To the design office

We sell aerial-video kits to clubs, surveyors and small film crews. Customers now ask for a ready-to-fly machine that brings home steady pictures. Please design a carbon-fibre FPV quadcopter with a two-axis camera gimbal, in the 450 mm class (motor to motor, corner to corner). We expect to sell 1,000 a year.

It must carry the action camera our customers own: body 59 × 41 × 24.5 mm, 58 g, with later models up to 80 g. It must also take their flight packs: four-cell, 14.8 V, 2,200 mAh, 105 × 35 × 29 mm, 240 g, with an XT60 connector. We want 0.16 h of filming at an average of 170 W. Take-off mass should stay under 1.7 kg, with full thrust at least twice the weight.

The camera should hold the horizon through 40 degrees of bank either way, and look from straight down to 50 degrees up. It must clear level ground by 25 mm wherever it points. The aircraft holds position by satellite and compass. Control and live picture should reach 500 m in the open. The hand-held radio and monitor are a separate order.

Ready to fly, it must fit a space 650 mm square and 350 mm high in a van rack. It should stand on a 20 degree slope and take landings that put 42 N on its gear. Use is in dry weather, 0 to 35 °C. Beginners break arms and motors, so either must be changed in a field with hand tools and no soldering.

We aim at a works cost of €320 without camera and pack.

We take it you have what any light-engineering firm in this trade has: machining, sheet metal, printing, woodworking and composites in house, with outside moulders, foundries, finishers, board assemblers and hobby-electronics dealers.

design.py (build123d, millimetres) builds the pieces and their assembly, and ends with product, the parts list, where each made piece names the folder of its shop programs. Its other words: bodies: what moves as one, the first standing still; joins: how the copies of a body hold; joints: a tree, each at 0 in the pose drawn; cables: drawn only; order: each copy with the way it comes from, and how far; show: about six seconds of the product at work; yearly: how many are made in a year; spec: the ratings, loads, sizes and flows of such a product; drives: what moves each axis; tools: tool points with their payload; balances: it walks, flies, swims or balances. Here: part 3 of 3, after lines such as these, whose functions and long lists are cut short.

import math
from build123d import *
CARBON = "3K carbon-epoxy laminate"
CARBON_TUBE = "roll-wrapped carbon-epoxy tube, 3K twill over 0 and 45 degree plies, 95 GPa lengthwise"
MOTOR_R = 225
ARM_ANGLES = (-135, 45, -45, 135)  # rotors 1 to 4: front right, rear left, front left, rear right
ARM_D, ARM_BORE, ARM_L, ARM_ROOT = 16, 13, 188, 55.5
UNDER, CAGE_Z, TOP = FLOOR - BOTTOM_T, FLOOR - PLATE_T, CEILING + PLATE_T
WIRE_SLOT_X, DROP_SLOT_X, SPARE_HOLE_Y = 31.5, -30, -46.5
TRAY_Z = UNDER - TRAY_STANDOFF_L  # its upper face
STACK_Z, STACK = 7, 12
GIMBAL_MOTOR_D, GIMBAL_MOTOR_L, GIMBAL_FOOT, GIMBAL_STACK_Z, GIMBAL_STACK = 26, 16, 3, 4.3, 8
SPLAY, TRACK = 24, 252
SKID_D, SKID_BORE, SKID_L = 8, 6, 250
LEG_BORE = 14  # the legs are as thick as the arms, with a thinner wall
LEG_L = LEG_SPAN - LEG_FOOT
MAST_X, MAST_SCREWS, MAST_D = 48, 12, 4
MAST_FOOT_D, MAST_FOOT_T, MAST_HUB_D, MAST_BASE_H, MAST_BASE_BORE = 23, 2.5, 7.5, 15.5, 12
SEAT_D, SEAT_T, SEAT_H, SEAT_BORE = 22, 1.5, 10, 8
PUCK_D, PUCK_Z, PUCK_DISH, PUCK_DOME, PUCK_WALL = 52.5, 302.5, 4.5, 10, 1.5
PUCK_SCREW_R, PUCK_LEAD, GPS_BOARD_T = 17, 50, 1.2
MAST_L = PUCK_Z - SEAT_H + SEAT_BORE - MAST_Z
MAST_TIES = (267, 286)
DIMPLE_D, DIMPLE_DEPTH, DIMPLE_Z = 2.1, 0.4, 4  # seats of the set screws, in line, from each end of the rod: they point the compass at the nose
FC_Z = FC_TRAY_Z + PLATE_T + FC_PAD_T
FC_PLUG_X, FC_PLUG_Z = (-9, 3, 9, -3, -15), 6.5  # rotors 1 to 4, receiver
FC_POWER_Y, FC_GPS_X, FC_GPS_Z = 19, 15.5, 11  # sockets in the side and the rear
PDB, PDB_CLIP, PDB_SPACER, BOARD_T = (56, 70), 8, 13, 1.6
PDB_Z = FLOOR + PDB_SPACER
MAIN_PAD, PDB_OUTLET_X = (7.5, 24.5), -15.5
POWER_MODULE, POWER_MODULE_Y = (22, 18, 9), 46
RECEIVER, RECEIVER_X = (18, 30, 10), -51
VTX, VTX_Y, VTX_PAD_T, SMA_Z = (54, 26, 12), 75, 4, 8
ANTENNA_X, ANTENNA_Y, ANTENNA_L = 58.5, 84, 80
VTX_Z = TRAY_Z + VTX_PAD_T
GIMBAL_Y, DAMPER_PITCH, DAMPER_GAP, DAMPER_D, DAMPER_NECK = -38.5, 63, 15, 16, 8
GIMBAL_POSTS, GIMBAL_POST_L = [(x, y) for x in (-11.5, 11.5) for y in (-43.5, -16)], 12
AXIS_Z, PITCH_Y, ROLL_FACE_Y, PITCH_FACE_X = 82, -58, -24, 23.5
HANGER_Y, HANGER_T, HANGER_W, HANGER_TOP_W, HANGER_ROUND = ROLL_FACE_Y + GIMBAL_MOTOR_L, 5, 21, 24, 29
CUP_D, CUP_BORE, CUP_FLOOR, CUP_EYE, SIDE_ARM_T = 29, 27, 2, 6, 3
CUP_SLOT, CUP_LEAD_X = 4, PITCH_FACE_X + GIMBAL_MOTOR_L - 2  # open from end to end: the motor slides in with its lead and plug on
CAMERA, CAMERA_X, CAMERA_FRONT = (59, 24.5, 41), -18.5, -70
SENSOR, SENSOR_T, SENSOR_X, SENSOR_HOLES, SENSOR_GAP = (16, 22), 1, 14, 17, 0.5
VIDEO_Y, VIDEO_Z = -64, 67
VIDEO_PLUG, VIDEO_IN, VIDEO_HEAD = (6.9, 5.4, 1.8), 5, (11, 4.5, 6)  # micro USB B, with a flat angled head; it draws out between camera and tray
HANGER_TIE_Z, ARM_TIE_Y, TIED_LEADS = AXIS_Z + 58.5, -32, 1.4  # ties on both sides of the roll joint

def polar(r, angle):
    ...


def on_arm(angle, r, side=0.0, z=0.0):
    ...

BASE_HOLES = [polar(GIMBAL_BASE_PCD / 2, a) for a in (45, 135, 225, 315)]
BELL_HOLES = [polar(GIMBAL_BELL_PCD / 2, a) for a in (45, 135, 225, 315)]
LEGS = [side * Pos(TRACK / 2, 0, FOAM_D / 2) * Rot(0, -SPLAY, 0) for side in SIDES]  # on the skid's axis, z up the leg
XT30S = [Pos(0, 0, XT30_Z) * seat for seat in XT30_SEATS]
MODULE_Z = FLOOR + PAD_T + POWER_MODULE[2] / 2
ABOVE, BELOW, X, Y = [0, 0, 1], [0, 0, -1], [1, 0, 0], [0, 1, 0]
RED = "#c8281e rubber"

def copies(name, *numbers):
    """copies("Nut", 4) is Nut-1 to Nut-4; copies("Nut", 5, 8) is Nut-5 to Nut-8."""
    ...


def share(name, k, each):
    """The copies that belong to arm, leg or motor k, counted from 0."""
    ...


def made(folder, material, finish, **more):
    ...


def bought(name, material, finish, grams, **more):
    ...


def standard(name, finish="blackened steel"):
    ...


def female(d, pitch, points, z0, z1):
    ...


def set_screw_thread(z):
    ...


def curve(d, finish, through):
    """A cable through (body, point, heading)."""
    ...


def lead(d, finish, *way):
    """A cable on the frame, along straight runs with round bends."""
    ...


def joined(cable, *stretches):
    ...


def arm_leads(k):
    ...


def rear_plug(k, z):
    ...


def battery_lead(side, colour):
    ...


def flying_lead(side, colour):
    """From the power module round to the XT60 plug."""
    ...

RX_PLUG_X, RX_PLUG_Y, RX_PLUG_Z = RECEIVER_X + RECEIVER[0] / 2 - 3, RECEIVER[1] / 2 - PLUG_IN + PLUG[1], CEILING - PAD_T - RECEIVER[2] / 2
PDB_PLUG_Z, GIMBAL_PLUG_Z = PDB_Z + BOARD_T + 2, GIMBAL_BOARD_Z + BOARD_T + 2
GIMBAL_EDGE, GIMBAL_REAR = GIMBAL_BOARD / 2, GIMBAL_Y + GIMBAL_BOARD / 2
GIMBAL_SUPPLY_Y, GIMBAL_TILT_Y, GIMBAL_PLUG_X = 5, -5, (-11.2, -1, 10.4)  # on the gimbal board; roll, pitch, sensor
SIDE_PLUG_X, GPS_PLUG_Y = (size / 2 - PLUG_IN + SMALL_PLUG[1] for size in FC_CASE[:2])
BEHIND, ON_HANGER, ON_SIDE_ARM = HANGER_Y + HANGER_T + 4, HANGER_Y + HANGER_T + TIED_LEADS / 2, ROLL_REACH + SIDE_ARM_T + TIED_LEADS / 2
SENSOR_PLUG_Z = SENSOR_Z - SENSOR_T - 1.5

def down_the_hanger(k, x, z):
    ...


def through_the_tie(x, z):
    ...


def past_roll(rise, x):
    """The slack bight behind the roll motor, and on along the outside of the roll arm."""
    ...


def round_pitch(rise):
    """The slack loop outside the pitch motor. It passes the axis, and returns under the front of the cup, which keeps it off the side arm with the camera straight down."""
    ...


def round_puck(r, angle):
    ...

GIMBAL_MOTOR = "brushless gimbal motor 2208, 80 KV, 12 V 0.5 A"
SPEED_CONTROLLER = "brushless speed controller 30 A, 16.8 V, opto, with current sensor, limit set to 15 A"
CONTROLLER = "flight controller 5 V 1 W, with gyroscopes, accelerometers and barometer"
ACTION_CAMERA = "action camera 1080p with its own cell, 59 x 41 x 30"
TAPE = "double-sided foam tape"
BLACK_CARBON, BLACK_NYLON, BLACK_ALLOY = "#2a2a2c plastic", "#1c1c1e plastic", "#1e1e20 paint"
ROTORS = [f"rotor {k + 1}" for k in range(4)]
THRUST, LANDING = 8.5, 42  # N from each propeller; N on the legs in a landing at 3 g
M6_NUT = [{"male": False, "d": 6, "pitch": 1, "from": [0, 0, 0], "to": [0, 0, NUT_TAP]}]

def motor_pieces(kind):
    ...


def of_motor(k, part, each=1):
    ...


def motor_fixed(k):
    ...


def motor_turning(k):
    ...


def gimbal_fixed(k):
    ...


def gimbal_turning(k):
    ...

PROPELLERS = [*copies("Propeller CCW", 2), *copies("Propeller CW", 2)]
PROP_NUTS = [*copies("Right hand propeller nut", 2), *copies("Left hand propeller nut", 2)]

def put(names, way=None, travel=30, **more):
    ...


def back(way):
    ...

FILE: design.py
def arm_steps(k):
    """The speed controller's leads go through the tube on the bench; the bullets are mated outside its mouth and pushed in."""
    upper, lower = (share("Clamp half", first + k, 2) for first in (4, 8))
    return [{"group": f"motor {k + 1}", "steps": [put(motor_fixed(k) + motor_turning(k)), put(f"Motor plate-{k + 1}", BELOW), put(share("Motor screw", k, 4), BELOW)]},
            {"group": f"arm {k + 1}", "steps": [put(f"Cage plate-{k + 1}"), put(lower, ABOVE), put(f"Arm tube-{k + 1}", ABOVE), put(upper, ABOVE), put(f"@motor {k + 1}", ABOVE),
                                                put(share("Clamp screw", k, 4), ABOVE, 45), put(share("Clamp nut", k, 4), BELOW),
                                                put([f"Speed controller sleeve-{k + 1}", f"Speed controller board-{k + 1}"], on_arm(ARM_ANGLES[k], -1)),
                                                put(share("Bullet connector", k, 3), on_arm(ARM_ANGLES[k], 1))]},
            {"group": f"propeller {k + 1}", "steps": [put(PROP_NUTS[k]), put(PROPELLERS[k], BELOW)]}]


def leg_steps(k):
    s, out = 1 - 2 * k, list((LEGS[k] * Pos(X)).position - LEGS[k].position)
    return [{"group": f"leg {k + 1}", "steps": [
        put(f"Tee half-{2 * k + 2}"), put([f"Skid tube-{k + 1}", f"Leg tube-{k + 1}"], out), put(f"Tee half-{2 * k + 1}", out),
        put(share("Long tee screw", k, 2) + share("Short tee screw", k, 2), out), put(share("Tee nut", k, 4), back(out)),
        put(f"Foam sleeve-{2 * k + 1}", [0, -s, 0], 110), put(f"Foam sleeve-{2 * k + 2}", [0, s, 0], 110)]}]


def leg_fitting(k):
    s, up = 1 - 2 * k, list((LEGS[k] * Pos(ABOVE)).position - LEGS[k].position)
    return [put(f"@leg {k + 1}", back(up)), put(f"Pinch screw-{k + 1}", [0, -s, 0], 16), put(f"Pinch nut-{k + 1}", [0, s, 0], 8)]


product = {
    "name": "450 mm carbon FPV quadcopter with two-axis gimbal",
    "yearly": 1000,
    "balances": True,

    "pieces": {
        **{name: made(name.lower().replace(" ", "_"), CARBON, BLACK_CARBON) for name in (
            "Bottom plate", "Top plate", "Deck", "Battery tray", "Motor plate", "Cage plate", "Controller tray", "Upper damper plate", "Lower damper plate")},
        # stock tube and rod, ground to size (0 to 0.1 under); their maker cuts and drills them with diamond tools and seals the cuts with epoxy
        "Arm tube": bought(f"{CARBON_TUBE}, {ARM_D} x {ARM_BORE}, cut to {ARM_L} and drilled", CARBON, BLACK_CARBON, 19.9),
        "Leg tube": bought(f"{CARBON_TUBE}, {ARM_D} x {LEG_BORE}, cut to {LEG_L:.1f} with a {SPLAY} degree mitre and drilled", CARBON, BLACK_CARBON, 13.4),
        "Skid tube": bought(f"{CARBON_TUBE}, {SKID_D} x {SKID_BORE}, cut to {SKID_L} and drilled", CARBON, BLACK_CARBON, 8.5),
        "Mast rod": bought(f"pultruded carbon-epoxy rod, 120 GPa lengthwise, {MAST_D} across, cut to {MAST_L:g} and dimpled", "pultruded carbon-epoxy", BLACK_CARBON, 1.7),
        "Clamp half": made("clamp_half", "aluminium A380", BLACK_ALLOY),
        "Clamp saddle": made("clamp_saddle", "aluminium A380", BLACK_ALLOY),
        "Tee half": made("tee_half", "PA6-GF30", BLACK_NYLON),
        "Leg socket": made("leg_socket", "PA6-GF30", BLACK_NYLON),
        "Foam sleeve": made("foam_sleeve", "foam", "black foam"),
        "Propeller CCW": made("propeller_ccw", "PA6-GF30", "white plastic"),
        "Propeller CW": made("propeller_cw", "PA6-GF30", "white plastic"),
        "Right hand propeller nut": made("right_hand_propeller_nut", "aluminium 6061-T6", "aluminium", threads=M6_NUT),
        "Left hand propeller nut": made("left_hand_propeller_nut", "aluminium 6061-T6", "black anodised", threads=[{**M6_NUT[0], "left": True}]),
        "Standoff": made("standoff", "aluminium 6061-T6", "red anodised"),
        "Tray standoff": made("tray_standoff", "aluminium 6061-T6", "red anodised"),
        "Trim weight": made("trim_weight", "brass C360", "black paint"),
        "Battery guard": made("battery_guard", "foam", "black foam"),  # closed-cell EVA, adhesive on one face
        "Mast base": made("mast_base", "aluminium 6061-T6", "aluminium", threads=set_screw_thread(MAST_BASE_H - MAST_BASE_BORE + DIMPLE_Z)),
        "Mast seat": made("mast_seat", "aluminium 6061-T6", "aluminium", threads=set_screw_thread(SEAT_BORE - DIMPLE_Z)),
        "Puck base": made("puck_base", "ASA", BLACK_NYLON),
        "Puck cover": made("puck_cover", "ASA", BLACK_NYLON),
        "Gimbal damper": made("gimbal_damper", "rubber EPDM", "black rubber"),
        "Controller damper": made("controller_damper", "silicone", "#6fb4dc rubber"),
        "Hanger foot": made("hanger_foot", "aluminium 6061-T6", "black anodised"),
        "Hanger": made("hanger", "aluminium 6061-T6", "black anodised"),
        "Pitch housing": made("pitch_housing", "aluminium 6061-T6", "black anodised"),
        "Roll arm": made("roll_arm", "aluminium 5052-H32", "black anodised"),
        "Camera tray": made("camera_tray", "aluminium 5052-H32", "black anodised"),
        "Lens frame": made("lens_frame", "aluminium 5052-H32", "black anodised"),
        "Distribution board": made("distribution_board", "FR4", "black plastic"),
        "Gimbal board": made("gimbal_board", "FR4", "blue plastic"),
        "Sensor board": made("sensor_board", "FR4", "blue plastic"),
        **motor_pieces("Motor"), **motor_pieces("CW motor"),
        "Gimbal motor base": bought(GIMBAL_MOTOR, "aluminium", "black anodised", 4.3, threads=female(2, 0.4, BASE_HOLES, 0, GIMBAL_FOOT)),
        "Gimbal motor stator": bought(GIMBAL_MOTOR, "electrical steel", "steel", 9.4),
        "Gimbal motor windings": bought(GIMBAL_MOTOR, "copper", "copper", 5),
        "Gimbal motor bell": bought(GIMBAL_MOTOR, "aluminium and steel", "black anodised", 13, threads=female(2, 0.4, BELL_HOLES, GIMBAL_MOTOR_L, GIMBAL_MOTOR_L - 2.8)),
        "Gimbal motor circlip": bought(GIMBAL_MOTOR, "steel", "steel", 0.15),
        "Gimbal bearing inner ring": bought(GIMBAL_MOTOR, "steel", "steel", 0.35),
        "Gimbal bearing outer ring": bought(GIMBAL_MOTOR, "steel", "steel", 0.65),
        "Speed controller sleeve": bought(SPEED_CONTROLLER, "polyolefin", "black plastic", 1),
        "Speed controller board": bought(SPEED_CONTROLLER, "FR4", "green plastic", 9),
        "Flight controller case": bought(CONTROLLER, "ABS", "#232325 plastic", 18),
        "Flight controller board": bought(CONTROLLER, "FR4", "purple plastic", 15),
        "Receiver": bought("radio receiver 2.4 GHz, 6 channels, 5 V 0.3 W", "ABS", "black plastic", 12),
        "GPS module": bought("satellite receiver and compass with patch antenna, 5 V 0.3 W", "FR4", "green plastic", 16),
        "Power module": bought("power module 16.8 V 90 A, current shunt and 5 V 3 A regulator", "FR4", "black plastic", 14),
        "XT60 plug": bought("XT60 connector, male, 60 A", "PA6", "#e8b21e plastic", 3.5),
        "XT60 socket": bought("XT60 connector, female, 60 A", "PA6", "#e8b21e plastic", 3.5),
        "XT30 socket": bought("XT30PW connector, female, angled, for a board, 30 A", "PA6", "#e8b21e plastic", 1.3),
        "XT30 plug": bought("XT30U connector, male, 30 A", "PA6", "#e8b21e plastic", 1),
        "Battery": bought("lithium polymer battery pack 4S 14.8 V 2200 mAh 35C, with balance lead", "lithium polymer", "#2b2b2e plastic", 240),  # the balance lead is left off
        "Battery strap": bought("hook-and-loop strap 15 x 200", "webbing", "black fabric", 2.5, flexible=True),
        "Video transmitter": bought("video transmitter 5.8 GHz 600 mW, 12 V 0.25 A", "aluminium", "#55565a paint", 22,
                                    threads=[{"male": True, "d": 6.35, "pitch": 0.706, "from": [VTX[0] / 2 + 6, ANTENNA_Y - VTX_Y, SMA_Z], "to": [VTX[0] / 2 + 11, ANTENNA_Y - VTX_Y, SMA_Z]}]),
        "Antenna": bought("whip antenna 5.8 GHz, SMA, with elbow", "TPE", "black plastic", 8, threads=[{"male": False, "d": 6.35, "pitch": 0.706, "from": [6, 0, 0], "to": [11, 0, 0]}]),
        "Camera": bought(ACTION_CAMERA, "ABS", "#232325 plastic", 57),
        "Camera lens": bought(ACTION_CAMERA, "glass", "#3a2e2a glass", 1),
        "Camera strap": bought("hook-and-loop strap 20 x 160", "webbing", "#2f6fd0 fabric", 2.5, flexible=True),
        "Bullet connector": bought("bullet connector pair 3.5 mm, 40 A, in heat-shrink", "brass", "black plastic", 1.3),
        "Servo plug": bought("servo plug, 3 ways, 2.54 mm", "PA6", "black plastic", 0.4),
        "Small plug": bought("keyed signal plug, 6 ways, 1.25 mm", "PA6", "white plastic", 0.2),
        "Video plug": bought("micro USB video plug, angled, flat head", "PVC", "black plastic", 0.8),
        "Anti-drop pin": bought("anti-drop pin for gimbal dampers, nylon, 3 x 24", "PA6", "black plastic", 0.4),
        "Anti-drop keeper": bought("push-on retaining washer for a 3 mm pin, nylon, 11 across, with coned fingers", "PA6", "black plastic", 0.15, flexible=True),
        "Lead wrap": bought("spiral cable wrap 6 mm, polyethylene", "HDPE", "black plastic", 0.2, flexible=True),
        **{f"{name} tie": bought(f"cable tie 2.5 x {length}, nylon, 80 N", "pa66", "black plastic", grams, flexible=True)
           for name, length, grams in (("Mast", 100, 0.1), ("Transmitter", 150, 0.3), ("Power module", 100, 0.25), ("Hanger", 100, 0.25), ("Side arm", 100, 0.2))},
        **{f"{name} pad": bought(f"{TAPE}, {size}", "foam", "black foam", 0.3) for name, size in (
            ("Controller", "36 x 14 x 2"), ("Receiver", "16 x 26 x 1"), ("Speed controller", "20 x 12 x 3"), ("Power module", "22 x 18 x 1"), ("Transmitter", "46 x 22 x 4"))},
        "Battery pad": bought("non-slip pad, adhesive on its underside, 50 x 30 x 1", "foam", "black foam", 0.3),
        "Gimbal standoff": bought("brass hexagon pillar M3 x 12, tapped through", "brass", "brass", 2.1, threads=female(3, 0.5, [(0, 0)], 0, GIMBAL_POST_L)),
        "Board standoff": bought("nylon hexagon pillar M3 x 13, tapped through", "PA6", "black plastic", 0.35, threads=female(3, 0.5, [(0, 0)], 0, PDB_SPACER)),
        "Gimbal board spacer": bought("nylon spacer sleeve M2.5 x 5", "PA6", "white plastic", 0.1),
        "Sensor washer": bought("nylon spacer sleeve M2 x 0.5", "PA6", "white plastic", 0.01),
        # screws that go into tapped metal are set with medium thread locker; all others have a lock nut or bite in plastic
        "Standoff screw": standard("ISO7380 M3x6", "stainless steel"),
        "Board screw": standard("ISO7380 M3x8"),
        "Gimbal standoff screw": standard("ISO7380 M3x6", "stainless steel"),
        "Motor screw": standard("ISO7380 M3x5"),
        "Foot screw": standard("ISO7380 M3x5"),
        "Trim screw": standard("ISO7380 M3x10"),
        "Clamp screw": standard("ISO7380 M2.5x30"),
        "Root screw": standard("ISO7380 M2.5x16"),
        "Saddle screw": standard("ISO4762 M2.5x6"),
        "Socket screw": bought("flanged button head screw M2.5 x 8, with thread-locking patch", "steel", "blackened steel", 0.45,
                               threads=[{"male": True, "d": 2.5, "pitch": 0.45, "from": [0, 0, 0], "to": [0, 0, -8]}]),
        "Mast screw": standard("ISO4762 M2.5x10"),
        "Mast set screw": standard("ISO4026 M2x3"),
        "Pinch screw": standard("ISO7380 M2.5x14"),
        "Gimbal board screw": standard("ISO7380 M2.5x14", "stainless steel"),
        "Long tee screw": standard("ISO7380 M2.5x18"),
        "Short tee screw": standard("ISO7380 M2.5x12"),
        "Hanger screw": standard("ISO7380 M2.5x10"),
        "Roll arm screw": standard("ISO7380 M2.5x6", "stainless steel"),
        "Roll motor screw": standard("ISO7045 M2x8"),
        "Bell screw": standard("ISO7045 M2x5"),
        "Sensor screw": standard("ISO7045 M2x4"),
        "Pitch motor screw": standard("ISO10642 M2x5"),
        "Puck screw": standard("TAPPING 2.2x9.5"),
        "Socket nut": bought("broaching nut M2.5 for laminate, knurled shank, 4.2 hole", "steel", "blackened steel", 0.3, threads=female(2.5, 0.45, [(0, 0)], -1.5, 1.5)),
        **{f"{name} nut": bought("nylon-insert lock nut M2.5, 5 across flats, 3.5 high", "steel", "blackened steel", 0.35, threads=female(2.5, 0.45, [(0, 0)], 0, 3.5))
           for name in ("Clamp", "Pinch", "Tee", "Mast", "Gimbal board")},
    },
    "bodies": {
        "frame": ["Bottom plate-1"],
        **{ROTORS[k]: [*motor_turning(k), PROPELLERS[k], PROP_NUTS[k]] for k in range(4)},
        "roll link": [*gimbal_turning(0), "Roll arm-1", *copies("Bell screw", 4), "Pitch housing-1", *copies("Roll arm screw", 2), *gimbal_fixed(1), *copies("Pitch motor screw", 4),
                      "Side arm tie-1", "Trim weight-1", "Trim screw-1"],
        "camera link": [*gimbal_turning(1), "Camera tray-1", *copies("Bell screw", 5, 8), "Sensor board-1", *copies("Sensor washer", 2), *copies("Sensor screw", 2),
                        "Camera-1", "Camera lens-1", "Lens frame-1", "Camera strap-1", "Video plug-1"],
    },
    "joins": [
        # the arm tubes are shut in and pegged by their clamp halves, which the root and clamp screws draw together
        *[[nut_, "Bottom plate-1", "press"] for nut_ in copies("Socket nut", 8)],
        *[[f"Leg socket-{k}", f"Leg tube-{k}", "clamp"] for k in (1, 2)],
        *[[f"Tee half-{k + 1}", f"Leg tube-{k // 2 + 1}", "clamp"] for k in range(4)],
        *[[f"Foam sleeve-{k + 1}", f"Skid tube-{k // 2 + 1}", "press"] for k in range(4)],
        *[[prop, nut, "overmould"] for prop, nut in zip(PROPELLERS, PROP_NUTS)],
        ["Puck base-1", "Mast seat-1", "glue"], ["Battery guard-1", "Bottom plate-1", "glue"],
        *[[tie, "Mast rod-1", "tie"] for tie in copies("Mast tie", 2)], ["Hanger tie-1", "Hanger-1", "tie"], ["Side arm tie-1", "Pitch housing-1", "tie"],
        *[[ball, plate, "snap"] for ball in copies("Controller damper", 4) for plate in ("Top plate-1", "Controller tray-1")],
        *[[ball, plate, "snap"] for ball in copies("Gimbal damper", 4) for plate in ("Upper damper plate-1", "Lower damper plate-1")],
        *[[pad, other, "glue"] for pad, pair in (
            ("Controller pad-1", ("Controller tray-1", "Flight controller case-1")), ("Controller pad-2", ("Controller tray-1", "Flight controller case-1")),
            ("Receiver pad-1", ("Top plate-1", "Receiver-1")), ("Power module pad-1", ("Bottom plate-1", "Power module-1")),
            ("Transmitter pad-1", ("Battery tray-1", "Video transmitter-1")), ("Battery pad-1", ("Battery tray-1",)),
            *[(f"Speed controller pad-{k}", ("Bottom plate-1", f"Speed controller sleeve-{k}")) for k in range(1, 5)]) for other in pair],
        *[[strap, "Battery-1", "tie"] for strap in copies("Battery strap", 2)],
        *[["Transmitter tie-1", other, "tie"] for other in ("Video transmitter-1", "Battery tray-1")],
        ["Power module tie-1", "Power module-1", "tie"],
        *[["Camera strap-1", other, "tie"] for other in ("Camera-1", "Camera tray-1", "Lens frame-1")],
        *[[*of_motor(k, "shaft"), *of_motor(k, "bell"), "press"] for k in range(4)], ["Camera lens-1", "Camera-1", "glue"],
        *[join for k in (1, 2) for join in ([f"Anti-drop pin-{k}", f"Gimbal damper-{2 * k}", "press"], [f"Anti-drop keeper-{k}", f"Anti-drop pin-{k}", "snap"])],
        *[join for k in range(1, 5) for join in ([f"XT30 socket-{k}", "Distribution board-1", "solder"], [f"XT30 plug-{k}", f"XT30 socket-{k}", "press"])],
        ["XT60 socket-1", "XT60 plug-1", "press"], ["Video plug-1", "Camera-1", "press"],
        *[[plug_, "Flight controller case-1", "press"] for plug_ in copies("Servo plug", 5) + copies("Small plug", 2)],
        *[[plug_, "Receiver-1", "press"] for plug_ in copies("Servo plug", 6, 7)],
    ],
    "joints": [
        *[{"name": ROTORS[k], "type": "hinge", "on": "frame", "moves": ROTORS[k], "at": [*polar(MOTOR_R, ARM_ANGLES[k]), TOP + STACK_Z], "axis": ABOVE} for k in range(4)],
        {"name": "roll", "type": "hinge", "on": "frame", "moves": "roll link", "at": [0, ROLL_FACE_Y + GIMBAL_MOTOR_L / 2, AXIS_Z], "axis": Y, "range": [-45, 45]},
        # at 90 the camera looks straight down
        {"name": "pitch", "type": "hinge", "on": "roll link", "moves": "camera link", "at": [PITCH_FACE_X + GIMBAL_MOTOR_L / 2, PITCH_Y, AXIS_Z], "axis": X, "range": [-60, 90]},
    ],
    "drives": [
        # 920 KV gives 0.0104 N m an ampere: 10 A steady; the speed controller holds the peak to 15 A, at 8,500 rpm or more under the propeller
        *[{"joint": ROTORS[k], "by": [*of_motor(k, "stator"), *of_motor(k, "magnet ring")], "rated": 0.1, "peak": 0.15, "speed": 51000} for k in range(4)],
        # 80 KV gives 0.12 N m an ampere: 0.33 A steady, 0.5 A peak
        *[{"joint": joint, "by": [f"Gimbal motor stator-{k}", f"Gimbal motor bell-{k}"], "rated": 0.04, "peak": 0.06, "speed": 200} for k, joint in ((1, "roll"), (2, "pitch"))],
    ],
    "tools": [{"on": "Camera tray-1", "at": [CAMERA_X, PITCH_Y, AXIS_Z], "payload_kg": 0.022}],  # rated for an 80 g camera; the one drawn weighs 58 g
    # Rails
    #   14.8 V (16.8 V full), 60 A peak: battery - XT60 - power module's shunt - distribution board, in 12 AWG - its two 40 A fuses.
    #   Unchecked, a full pack would drive some 20 A through each motor, so each speed controller limits its motor to 15 A. That takes 12 to 13 V
    #   of the pack's 14 or more: 4 x 14 A, and 2 A for the other rails, is 58 A. The flight controller also eases the throttle at 58 A on the shunt.
    #   A flight pack has no cut-out, which would drop the aircraft: the flight controller reads its volts and amperes, and lands at 14 V.
    #   12 V, 1.5 A: 2 A fuse and step-down converter on the distribution board - gimbal board (1 A) and video transmitter (0.25 A).
    #   5 V, 3 A: power module - flight controller - receiver and satellite module. The gimbal board makes its own 3.3 V.
    # Drives and sensors
    #   Rotor motors: each its 30 A speed controller, fed in 18 AWG from an XT30 on the board; three phase leads inside the arm, parted at bullet connectors;
    #   pulse lead from the flight controller.
    #   Roll and pitch motors: the two bridges of the gimbal board, by a three-core lead each. The board is tuned through its micro USB port, which a TVS array guards.
    #   Sensor board: I2C and 3.3 V from the gimbal board, by a four-core lead. Camera: its own cell; video lead to the transmitter.
    #   Receiver: one lead to the flight controller, one to the gimbal board's tilt input. Satellite module: one lead down the mast.
    #   The antenna has no lead: it screws straight onto the transmitter's SMA socket.
    # There are no brakes, encoders or stop button: the pilot disarms by radio, and the XT60 isolates everything but the camera.
    # A lead of several cores is drawn as one, and ends at the mouth of its board's socket without its JST plug
    "cables": [
        *[cable for k in range(4) for cable in arm_leads(k)],
        *[cable(side, colour) for cable in (battery_lead, flying_lead) for side, colour in ((1, RED), (-1, "black rubber"))],
        *[lead(3.4, colour, (s * MAIN_PAD[0], POWER_MODULE_Y - POWER_MODULE[1] / 2, MODULE_Z - 1.5), (s * MAIN_PAD[0], MAIN_PAD[1], MODULE_Z - 1.5), (s * MAIN_PAD[0], MAIN_PAD[1], PDB_Z + BOARD_T))
          for s, colour in ((1, RED), (-1, "black rubber"))],
        lead(1.5, RED, (POWER_MODULE[0] / 2, POWER_MODULE_Y, MODULE_Z + 2), (20, POWER_MODULE_Y, MODULE_Z + 2), (33, 31, 201), (33, FC_POWER_Y, 203),
             (33, FC_POWER_Y, FC_Z + FC_PLUG_Z), (SIDE_PLUG_X, FC_POWER_Y, FC_Z + FC_PLUG_Z)),
        lead(1.3, RED, (RX_PLUG_X, RX_PLUG_Y, RX_PLUG_Z), (RX_PLUG_X, RX_PLUG_Y + 5, RX_PLUG_Z), (-33, RX_PLUG_Y + 5, RX_PLUG_Z), (-33, 19, RX_PLUG_Z), (-33, 19, TOP + 6),
             (-22, 16, TOP + 5.5), (FC_PLUG_X[4], 32, TOP + 5.5), *rear_plug(4, TOP + 5.5)),
        lead(1.3, RED, (RX_PLUG_X, -RX_PLUG_Y, RX_PLUG_Z), (RX_PLUG_X, -RX_PLUG_Y - 5, RX_PLUG_Z), (-35, -RX_PLUG_Y - 5, RX_PLUG_Z - 3), (-35, -8, RX_PLUG_Z - 4),
             (DROP_SLOT_X - 1.5, -1, RX_PLUG_Z - 5), (DROP_SLOT_X - 1.5, -1, 179),
             (-32, GIMBAL_Y + GIMBAL_TILT_Y, 179), (-32, GIMBAL_Y + GIMBAL_TILT_Y, GIMBAL_PLUG_Z), (-GIMBAL_EDGE, GIMBAL_Y + GIMBAL_TILT_Y, GIMBAL_PLUG_Z)),
        lead(1.4, RED, (PDB_OUTLET_X, -PDB[1] / 2, PDB_PLUG_Z), (PDB_OUTLET_X, -PDB[1] / 2 - 6, PDB_PLUG_Z), (-32.5, -PDB[1] / 2 - 2, 200), (-32.5, -16, 198.5),
             (DROP_SLOT_X + 0.5, -2, 197), (DROP_SLOT_X + 0.5, -2, 179),
             (-30.3, GIMBAL_Y + GIMBAL_SUPPLY_Y, 179), (-30.3, GIMBAL_Y + GIMBAL_SUPPLY_Y, GIMBAL_PLUG_Z), (-GIMBAL_EDGE, GIMBAL_Y + GIMBAL_SUPPLY_Y, GIMBAL_PLUG_Z)),
        lead(1.4, RED, (PDB_OUTLET_X, PDB[1] / 2, PDB_PLUG_Z), (PDB_OUTLET_X, POWER_MODULE_Y, PDB_PLUG_Z), (19, 54, PDB_PLUG_Z), (19, 65.5, PDB_PLUG_Z - 2), (19, 65.5, VTX_Z + VTX[2])),
        lead(1.1, "grey rubber", (RECEIVER_X + RECEIVER[0] / 2, 2.5, RX_PLUG_Z - 3), (DROP_SLOT_X, 2.5, RX_PLUG_Z - 3), (DROP_SLOT_X, 2.5, 130)),  # the receiver's aerial, clear of the carbon
        curve(2.6, "black rubber", [
            ("frame", round_puck(21.5, PUCK_LEAD), (*polar(1, PUCK_LEAD), 0)), ("frame", round_puck(32, PUCK_LEAD), (*polar(1, PUCK_LEAD), 0)),
            ("frame", (MAST_X + 13.5, 39.5, PUCK_Z + 2), (-1, 0, -0.25)), ("frame", (MAST_X + 3, 29, PUCK_Z - 1.5), (-0.15, -1, -0.15)),
            ("frame", (MAST_X + 0.7, 15, PUCK_Z - 4), (-0.15, -1, -0.2)),
            ("frame", (MAST_X, 3.5, MAST_TIES[1] + 1), BELOW), ("frame", (MAST_X, 3.5, 238), BELOW), ("frame", (MAST_X - 2, 12, 220), (-0.3, 1, -1.1)),
            ("frame", (41, 27, TOP + 3), (-0.2, 1, 0)), ("frame", (38, 42, 223), (-0.2, 0.4, 1)), ("frame", (FC_GPS_X + 9, GPS_PLUG_Y + 8.5, FC_Z + FC_GPS_Z), back(X)),
            ("frame", (FC_GPS_X, GPS_PLUG_Y, FC_Z + FC_GPS_Z), back(Y))]),
        lead(1.2, "black rubber", *down_the_hanger(0, -1.9, AXIS_Z + 20.5), (0, HANGER_Y - 2, AXIS_Z + 20.5), (0, HANGER_Y - 2, AXIS_Z + 9)),
        joined(lead(1.2, "black rubber", *down_the_hanger(1, -0.6, AXIS_Z + 16)), past_roll(2.6, -0.6), [
            ("roll link", (ON_SIDE_ARM + 1, PITCH_Y + 15, AXIS_Z + 11), (0.15, -0.6, 1)), ("roll link", (CUP_LEAD_X - 0.5, PITCH_Y + 5.5, AXIS_Z + 19), back(Y)),
            ("roll link", (CUP_LEAD_X, PITCH_Y, AXIS_Z + CUP_D / 2 - 1), BELOW), ("roll link", (CUP_LEAD_X, PITCH_Y, AXIS_Z + 9), BELOW)]),
        joined(lead(1, "black rubber", *down_the_hanger(2, 0.7, AXIS_Z + 16)), past_roll(-1.4, 0.7), round_pitch(-1.4), [
            ("camera link", (PITCH_FACE_X + 3, PITCH_Y - 8, SENSOR_PLUG_Z + 1), (0, 1, -0.2)), ("camera link", (SENSOR_X + SENSOR[0] / 2, PITCH_Y, SENSOR_PLUG_Z), back(X))]),
        joined(lead(1, "black rubber", (VTX[0] / 2, VTX_Y - 8, VTX_Z + 5), (35, VTX_Y - 8, VTX_Z + 5), (35, 58, TRAY_Z - 4), (35, 12, TRAY_Z - 4), (30, 2, TRAY_Z),
                    (12, 2, HANGER_TIE_Z + 10), *through_the_tie(1.9, AXIS_Z + 16)),
               past_roll(0, 1.9), round_pitch(0), [
            ("camera link", (PITCH_FACE_X - 4, PITCH_Y - 17, VIDEO_Z - 2), (-1, 0, 0.5)),
            ("camera link", (CAMERA_X + CAMERA[0] / 2 - VIDEO_IN + VIDEO_PLUG[1] + VIDEO_HEAD[1] / 2, VIDEO_Y - VIDEO_HEAD[0] / 2, VIDEO_Z), Y)]),
    ],
    "order": [
        *[step for k in range(4) for step in arm_steps(k)],
        *[step for k in range(2) for step in leg_steps(k)],
        {"group": "puck", "steps": [put("Puck base-1"), put("GPS module-1", ABOVE), put("Puck cover-1", ABOVE), put(copies("Puck screw", 4), BELOW)]},
        {"group": "top", "steps": [
            put("Top plate-1"), put(copies("Standoff", 4), ABOVE), put(copies("Standoff screw", 9, 12), BELOW),
            put("Mast base-1", ABOVE), put(copies("Mast screw", 4), ABOVE), put(copies("Mast nut", 4), BELOW),
            put("Receiver pad-1", BELOW), put("Receiver-1", BELOW), put("Servo plug-6", Y, 8), put("Servo plug-7", back(Y), 8),
            put(copies("Controller damper", 4), ABOVE), put("Controller tray-1", ABOVE, 45), put(copies("Controller pad", 2), ABOVE),
            put(["Flight controller case-1", "Flight controller board-1"], ABOVE, 45), put(copies("Servo plug", 5), Y, 8), put("Small plug-1", X, 8), put("Small plug-2", Y, 8)]},
        {"group": "pitch motor", "steps": [put("Pitch housing-1"), put(gimbal_fixed(1) + gimbal_turning(1), back(X)), put(copies("Pitch motor screw", 4), X),
                                           put("Camera tray-1", back(X)), put(copies("Bell screw", 5, 8), back(X), 15),
                                           put(copies("Sensor washer", 2), BELOW), put("Sensor board-1", BELOW), put(copies("Sensor screw", 2), BELOW)]},
        {"group": "gimbal", "steps": [
            put("Hanger-1"), put(gimbal_fixed(0) + gimbal_turning(0), back(Y)), put(copies("Roll motor screw", 4), Y), put("Roll arm-1", back(Y)), put(copies("Bell screw", 4), back(Y)),
            put("Trim weight-1", Y, 10), put("Trim screw-1", back(Y)),
            put("Hanger foot-1", ABOVE), put(copies("Hanger screw", 2), ABOVE), put("Lower damper plate-1", ABOVE), put(copies("Foot screw", 3), ABOVE),
            put(copies("Gimbal board spacer", 4), ABOVE), put("Gimbal board-1", ABOVE), put(copies("Gimbal board screw", 4), ABOVE), put(copies("Gimbal board nut", 4), BELOW),
            put("@pitch motor", X, 20), put(copies("Roll arm screw", 2), X),
            put(["Hanger tie-1", "Side arm tie-1"], in_place="tied"), put("Lead wrap-1", in_place="wound")]},
        # soldered and tested on the bench: nothing is soldered in the frame
        {"group": "power", "steps": [put("Distribution board-1"), put(copies("XT30 socket", 4), ABOVE), put("Power module-1", Y), put("XT60 plug-1", Y)]},
        put("Bottom plate-1"), put(copies("Socket nut", 8), ABOVE),
        put(copies("Clamp saddle", 8), ABOVE), put(copies("Saddle screw", 16), BELOW),
        put(copies("Tray standoff", 4) + copies("Gimbal standoff", 4), BELOW), put(copies("Standoff screw", 5, 8) + copies("Gimbal standoff screw", 4), ABOVE),
        put(copies("Board standoff", 4), ABOVE), put(copies("Board screw", 5, 8), BELOW),
        put([*copies("Speed controller pad", 4), "Power module pad-1"], ABOVE),
        # each arm drops on the pegs of its saddles; its cage lies on a rest of the same height until the root screws are in
        put([f"@arm {k}" for k in range(1, 5)], ABOVE), put(copies("Clamp half", 8), ABOVE),
        put("@power", ABOVE), put(copies("Board screw", 4), ABOVE), put("Power module tie-1", in_place="tied"),
        *[put(f"XT30 plug-{k + 1}", (seat * Pos(Y)).position - seat.position, 8) for k, seat in enumerate(XT30S)],
        put("@top", ABOVE, 60), put(copies("Root screw", 16), ABOVE, 45), put("Battery guard-1", BELOW, 45),
        put(copies("Leg socket", 2), BELOW), put(copies("Socket screw", 8), BELOW, 10), *leg_fitting(0), *leg_fitting(1),
        put("Deck-1", ABOVE), put(copies("Standoff screw", 4), ABOVE),
        put("Mast rod-1", ABOVE), put("Mast seat-1", ABOVE), put(copies("Mast set screw", 2), X), put("@puck", ABOVE), put(copies("Mast tie", 2), in_place="tied"),
        {"group": "dampers", "steps": [put("Upper damper plate-1"), put(copies("Gimbal damper", 4), BELOW), put(copies("Anti-drop pin", 2), ABOVE)]},
        put("@dampers", BELOW), put(copies("Gimbal standoff screw", 5, 8), BELOW),
        {"group": "tray", "steps": [put("Battery tray-1"), put(["Battery pad-1", "Transmitter pad-1"], ABOVE), put("Video transmitter-1", ABOVE),
                                    put("Transmitter tie-1", in_place="tied"), put("Antenna-1", X)]},
        put("@tray", BELOW), put(copies("Standoff screw", 13, 16), BELOW),
        put("@gimbal", BELOW), put(copies("Anti-drop keeper", 2), BELOW, 6),
        put(["Camera-1", "Camera lens-1"], back(Y), 40), put("Lens frame-1", back(Y)), put("Camera strap-1", in_place="tied"), put("Video plug-1", X, VIDEO_IN),
        put("Battery-1", X, 130), put(copies("Battery strap", 2), in_place="tied"), put("XT60 socket-1", X),
        put([f"@propeller {k}" for k in range(1, 5)], ABOVE),
    ],
    "show": [
        {"move": {**{rotor: 720 * way for rotor, way in zip(ROTORS, (1, 1, -1, -1))}, "pitch": 90}, "seconds": 1.5, "steady": True},
        {"move": {**{rotor: 2160 * way for rotor, way in zip(ROTORS, (1, 1, -1, -1))}, "pitch": -25, "roll": 35}, "seconds": 1.5, "steady": True},
        {"move": {**{rotor: 3600 * way for rotor, way in zip(ROTORS, (1, 1, -1, -1))}, "pitch": 20, "roll": -35}, "seconds": 1.5, "steady": True},
        {"move": {**{rotor: 5040 * way for rotor, way in zip(ROTORS, (1, 1, -1, -1))}, "pitch": 0, "roll": 0}, "seconds": 1.5, "steady": True},
    ],
    "spec": {
        "grams": 1540,
        "volts": 14.8, "watts": 170, "run_hours": 0.16,
        "loads": [*[{"on": f"Motor plate-{k + 1}", "newtons": THRUST, "way": ABOVE, "at": [*polar(MOTOR_R, ARM_ANGLES[k]), TOP]} for k in range(4)],
                  {"on": "Top plate-1", "newtons": LANDING, "way": BELOW, "at": [0, 0, TOP]}],
    },
}
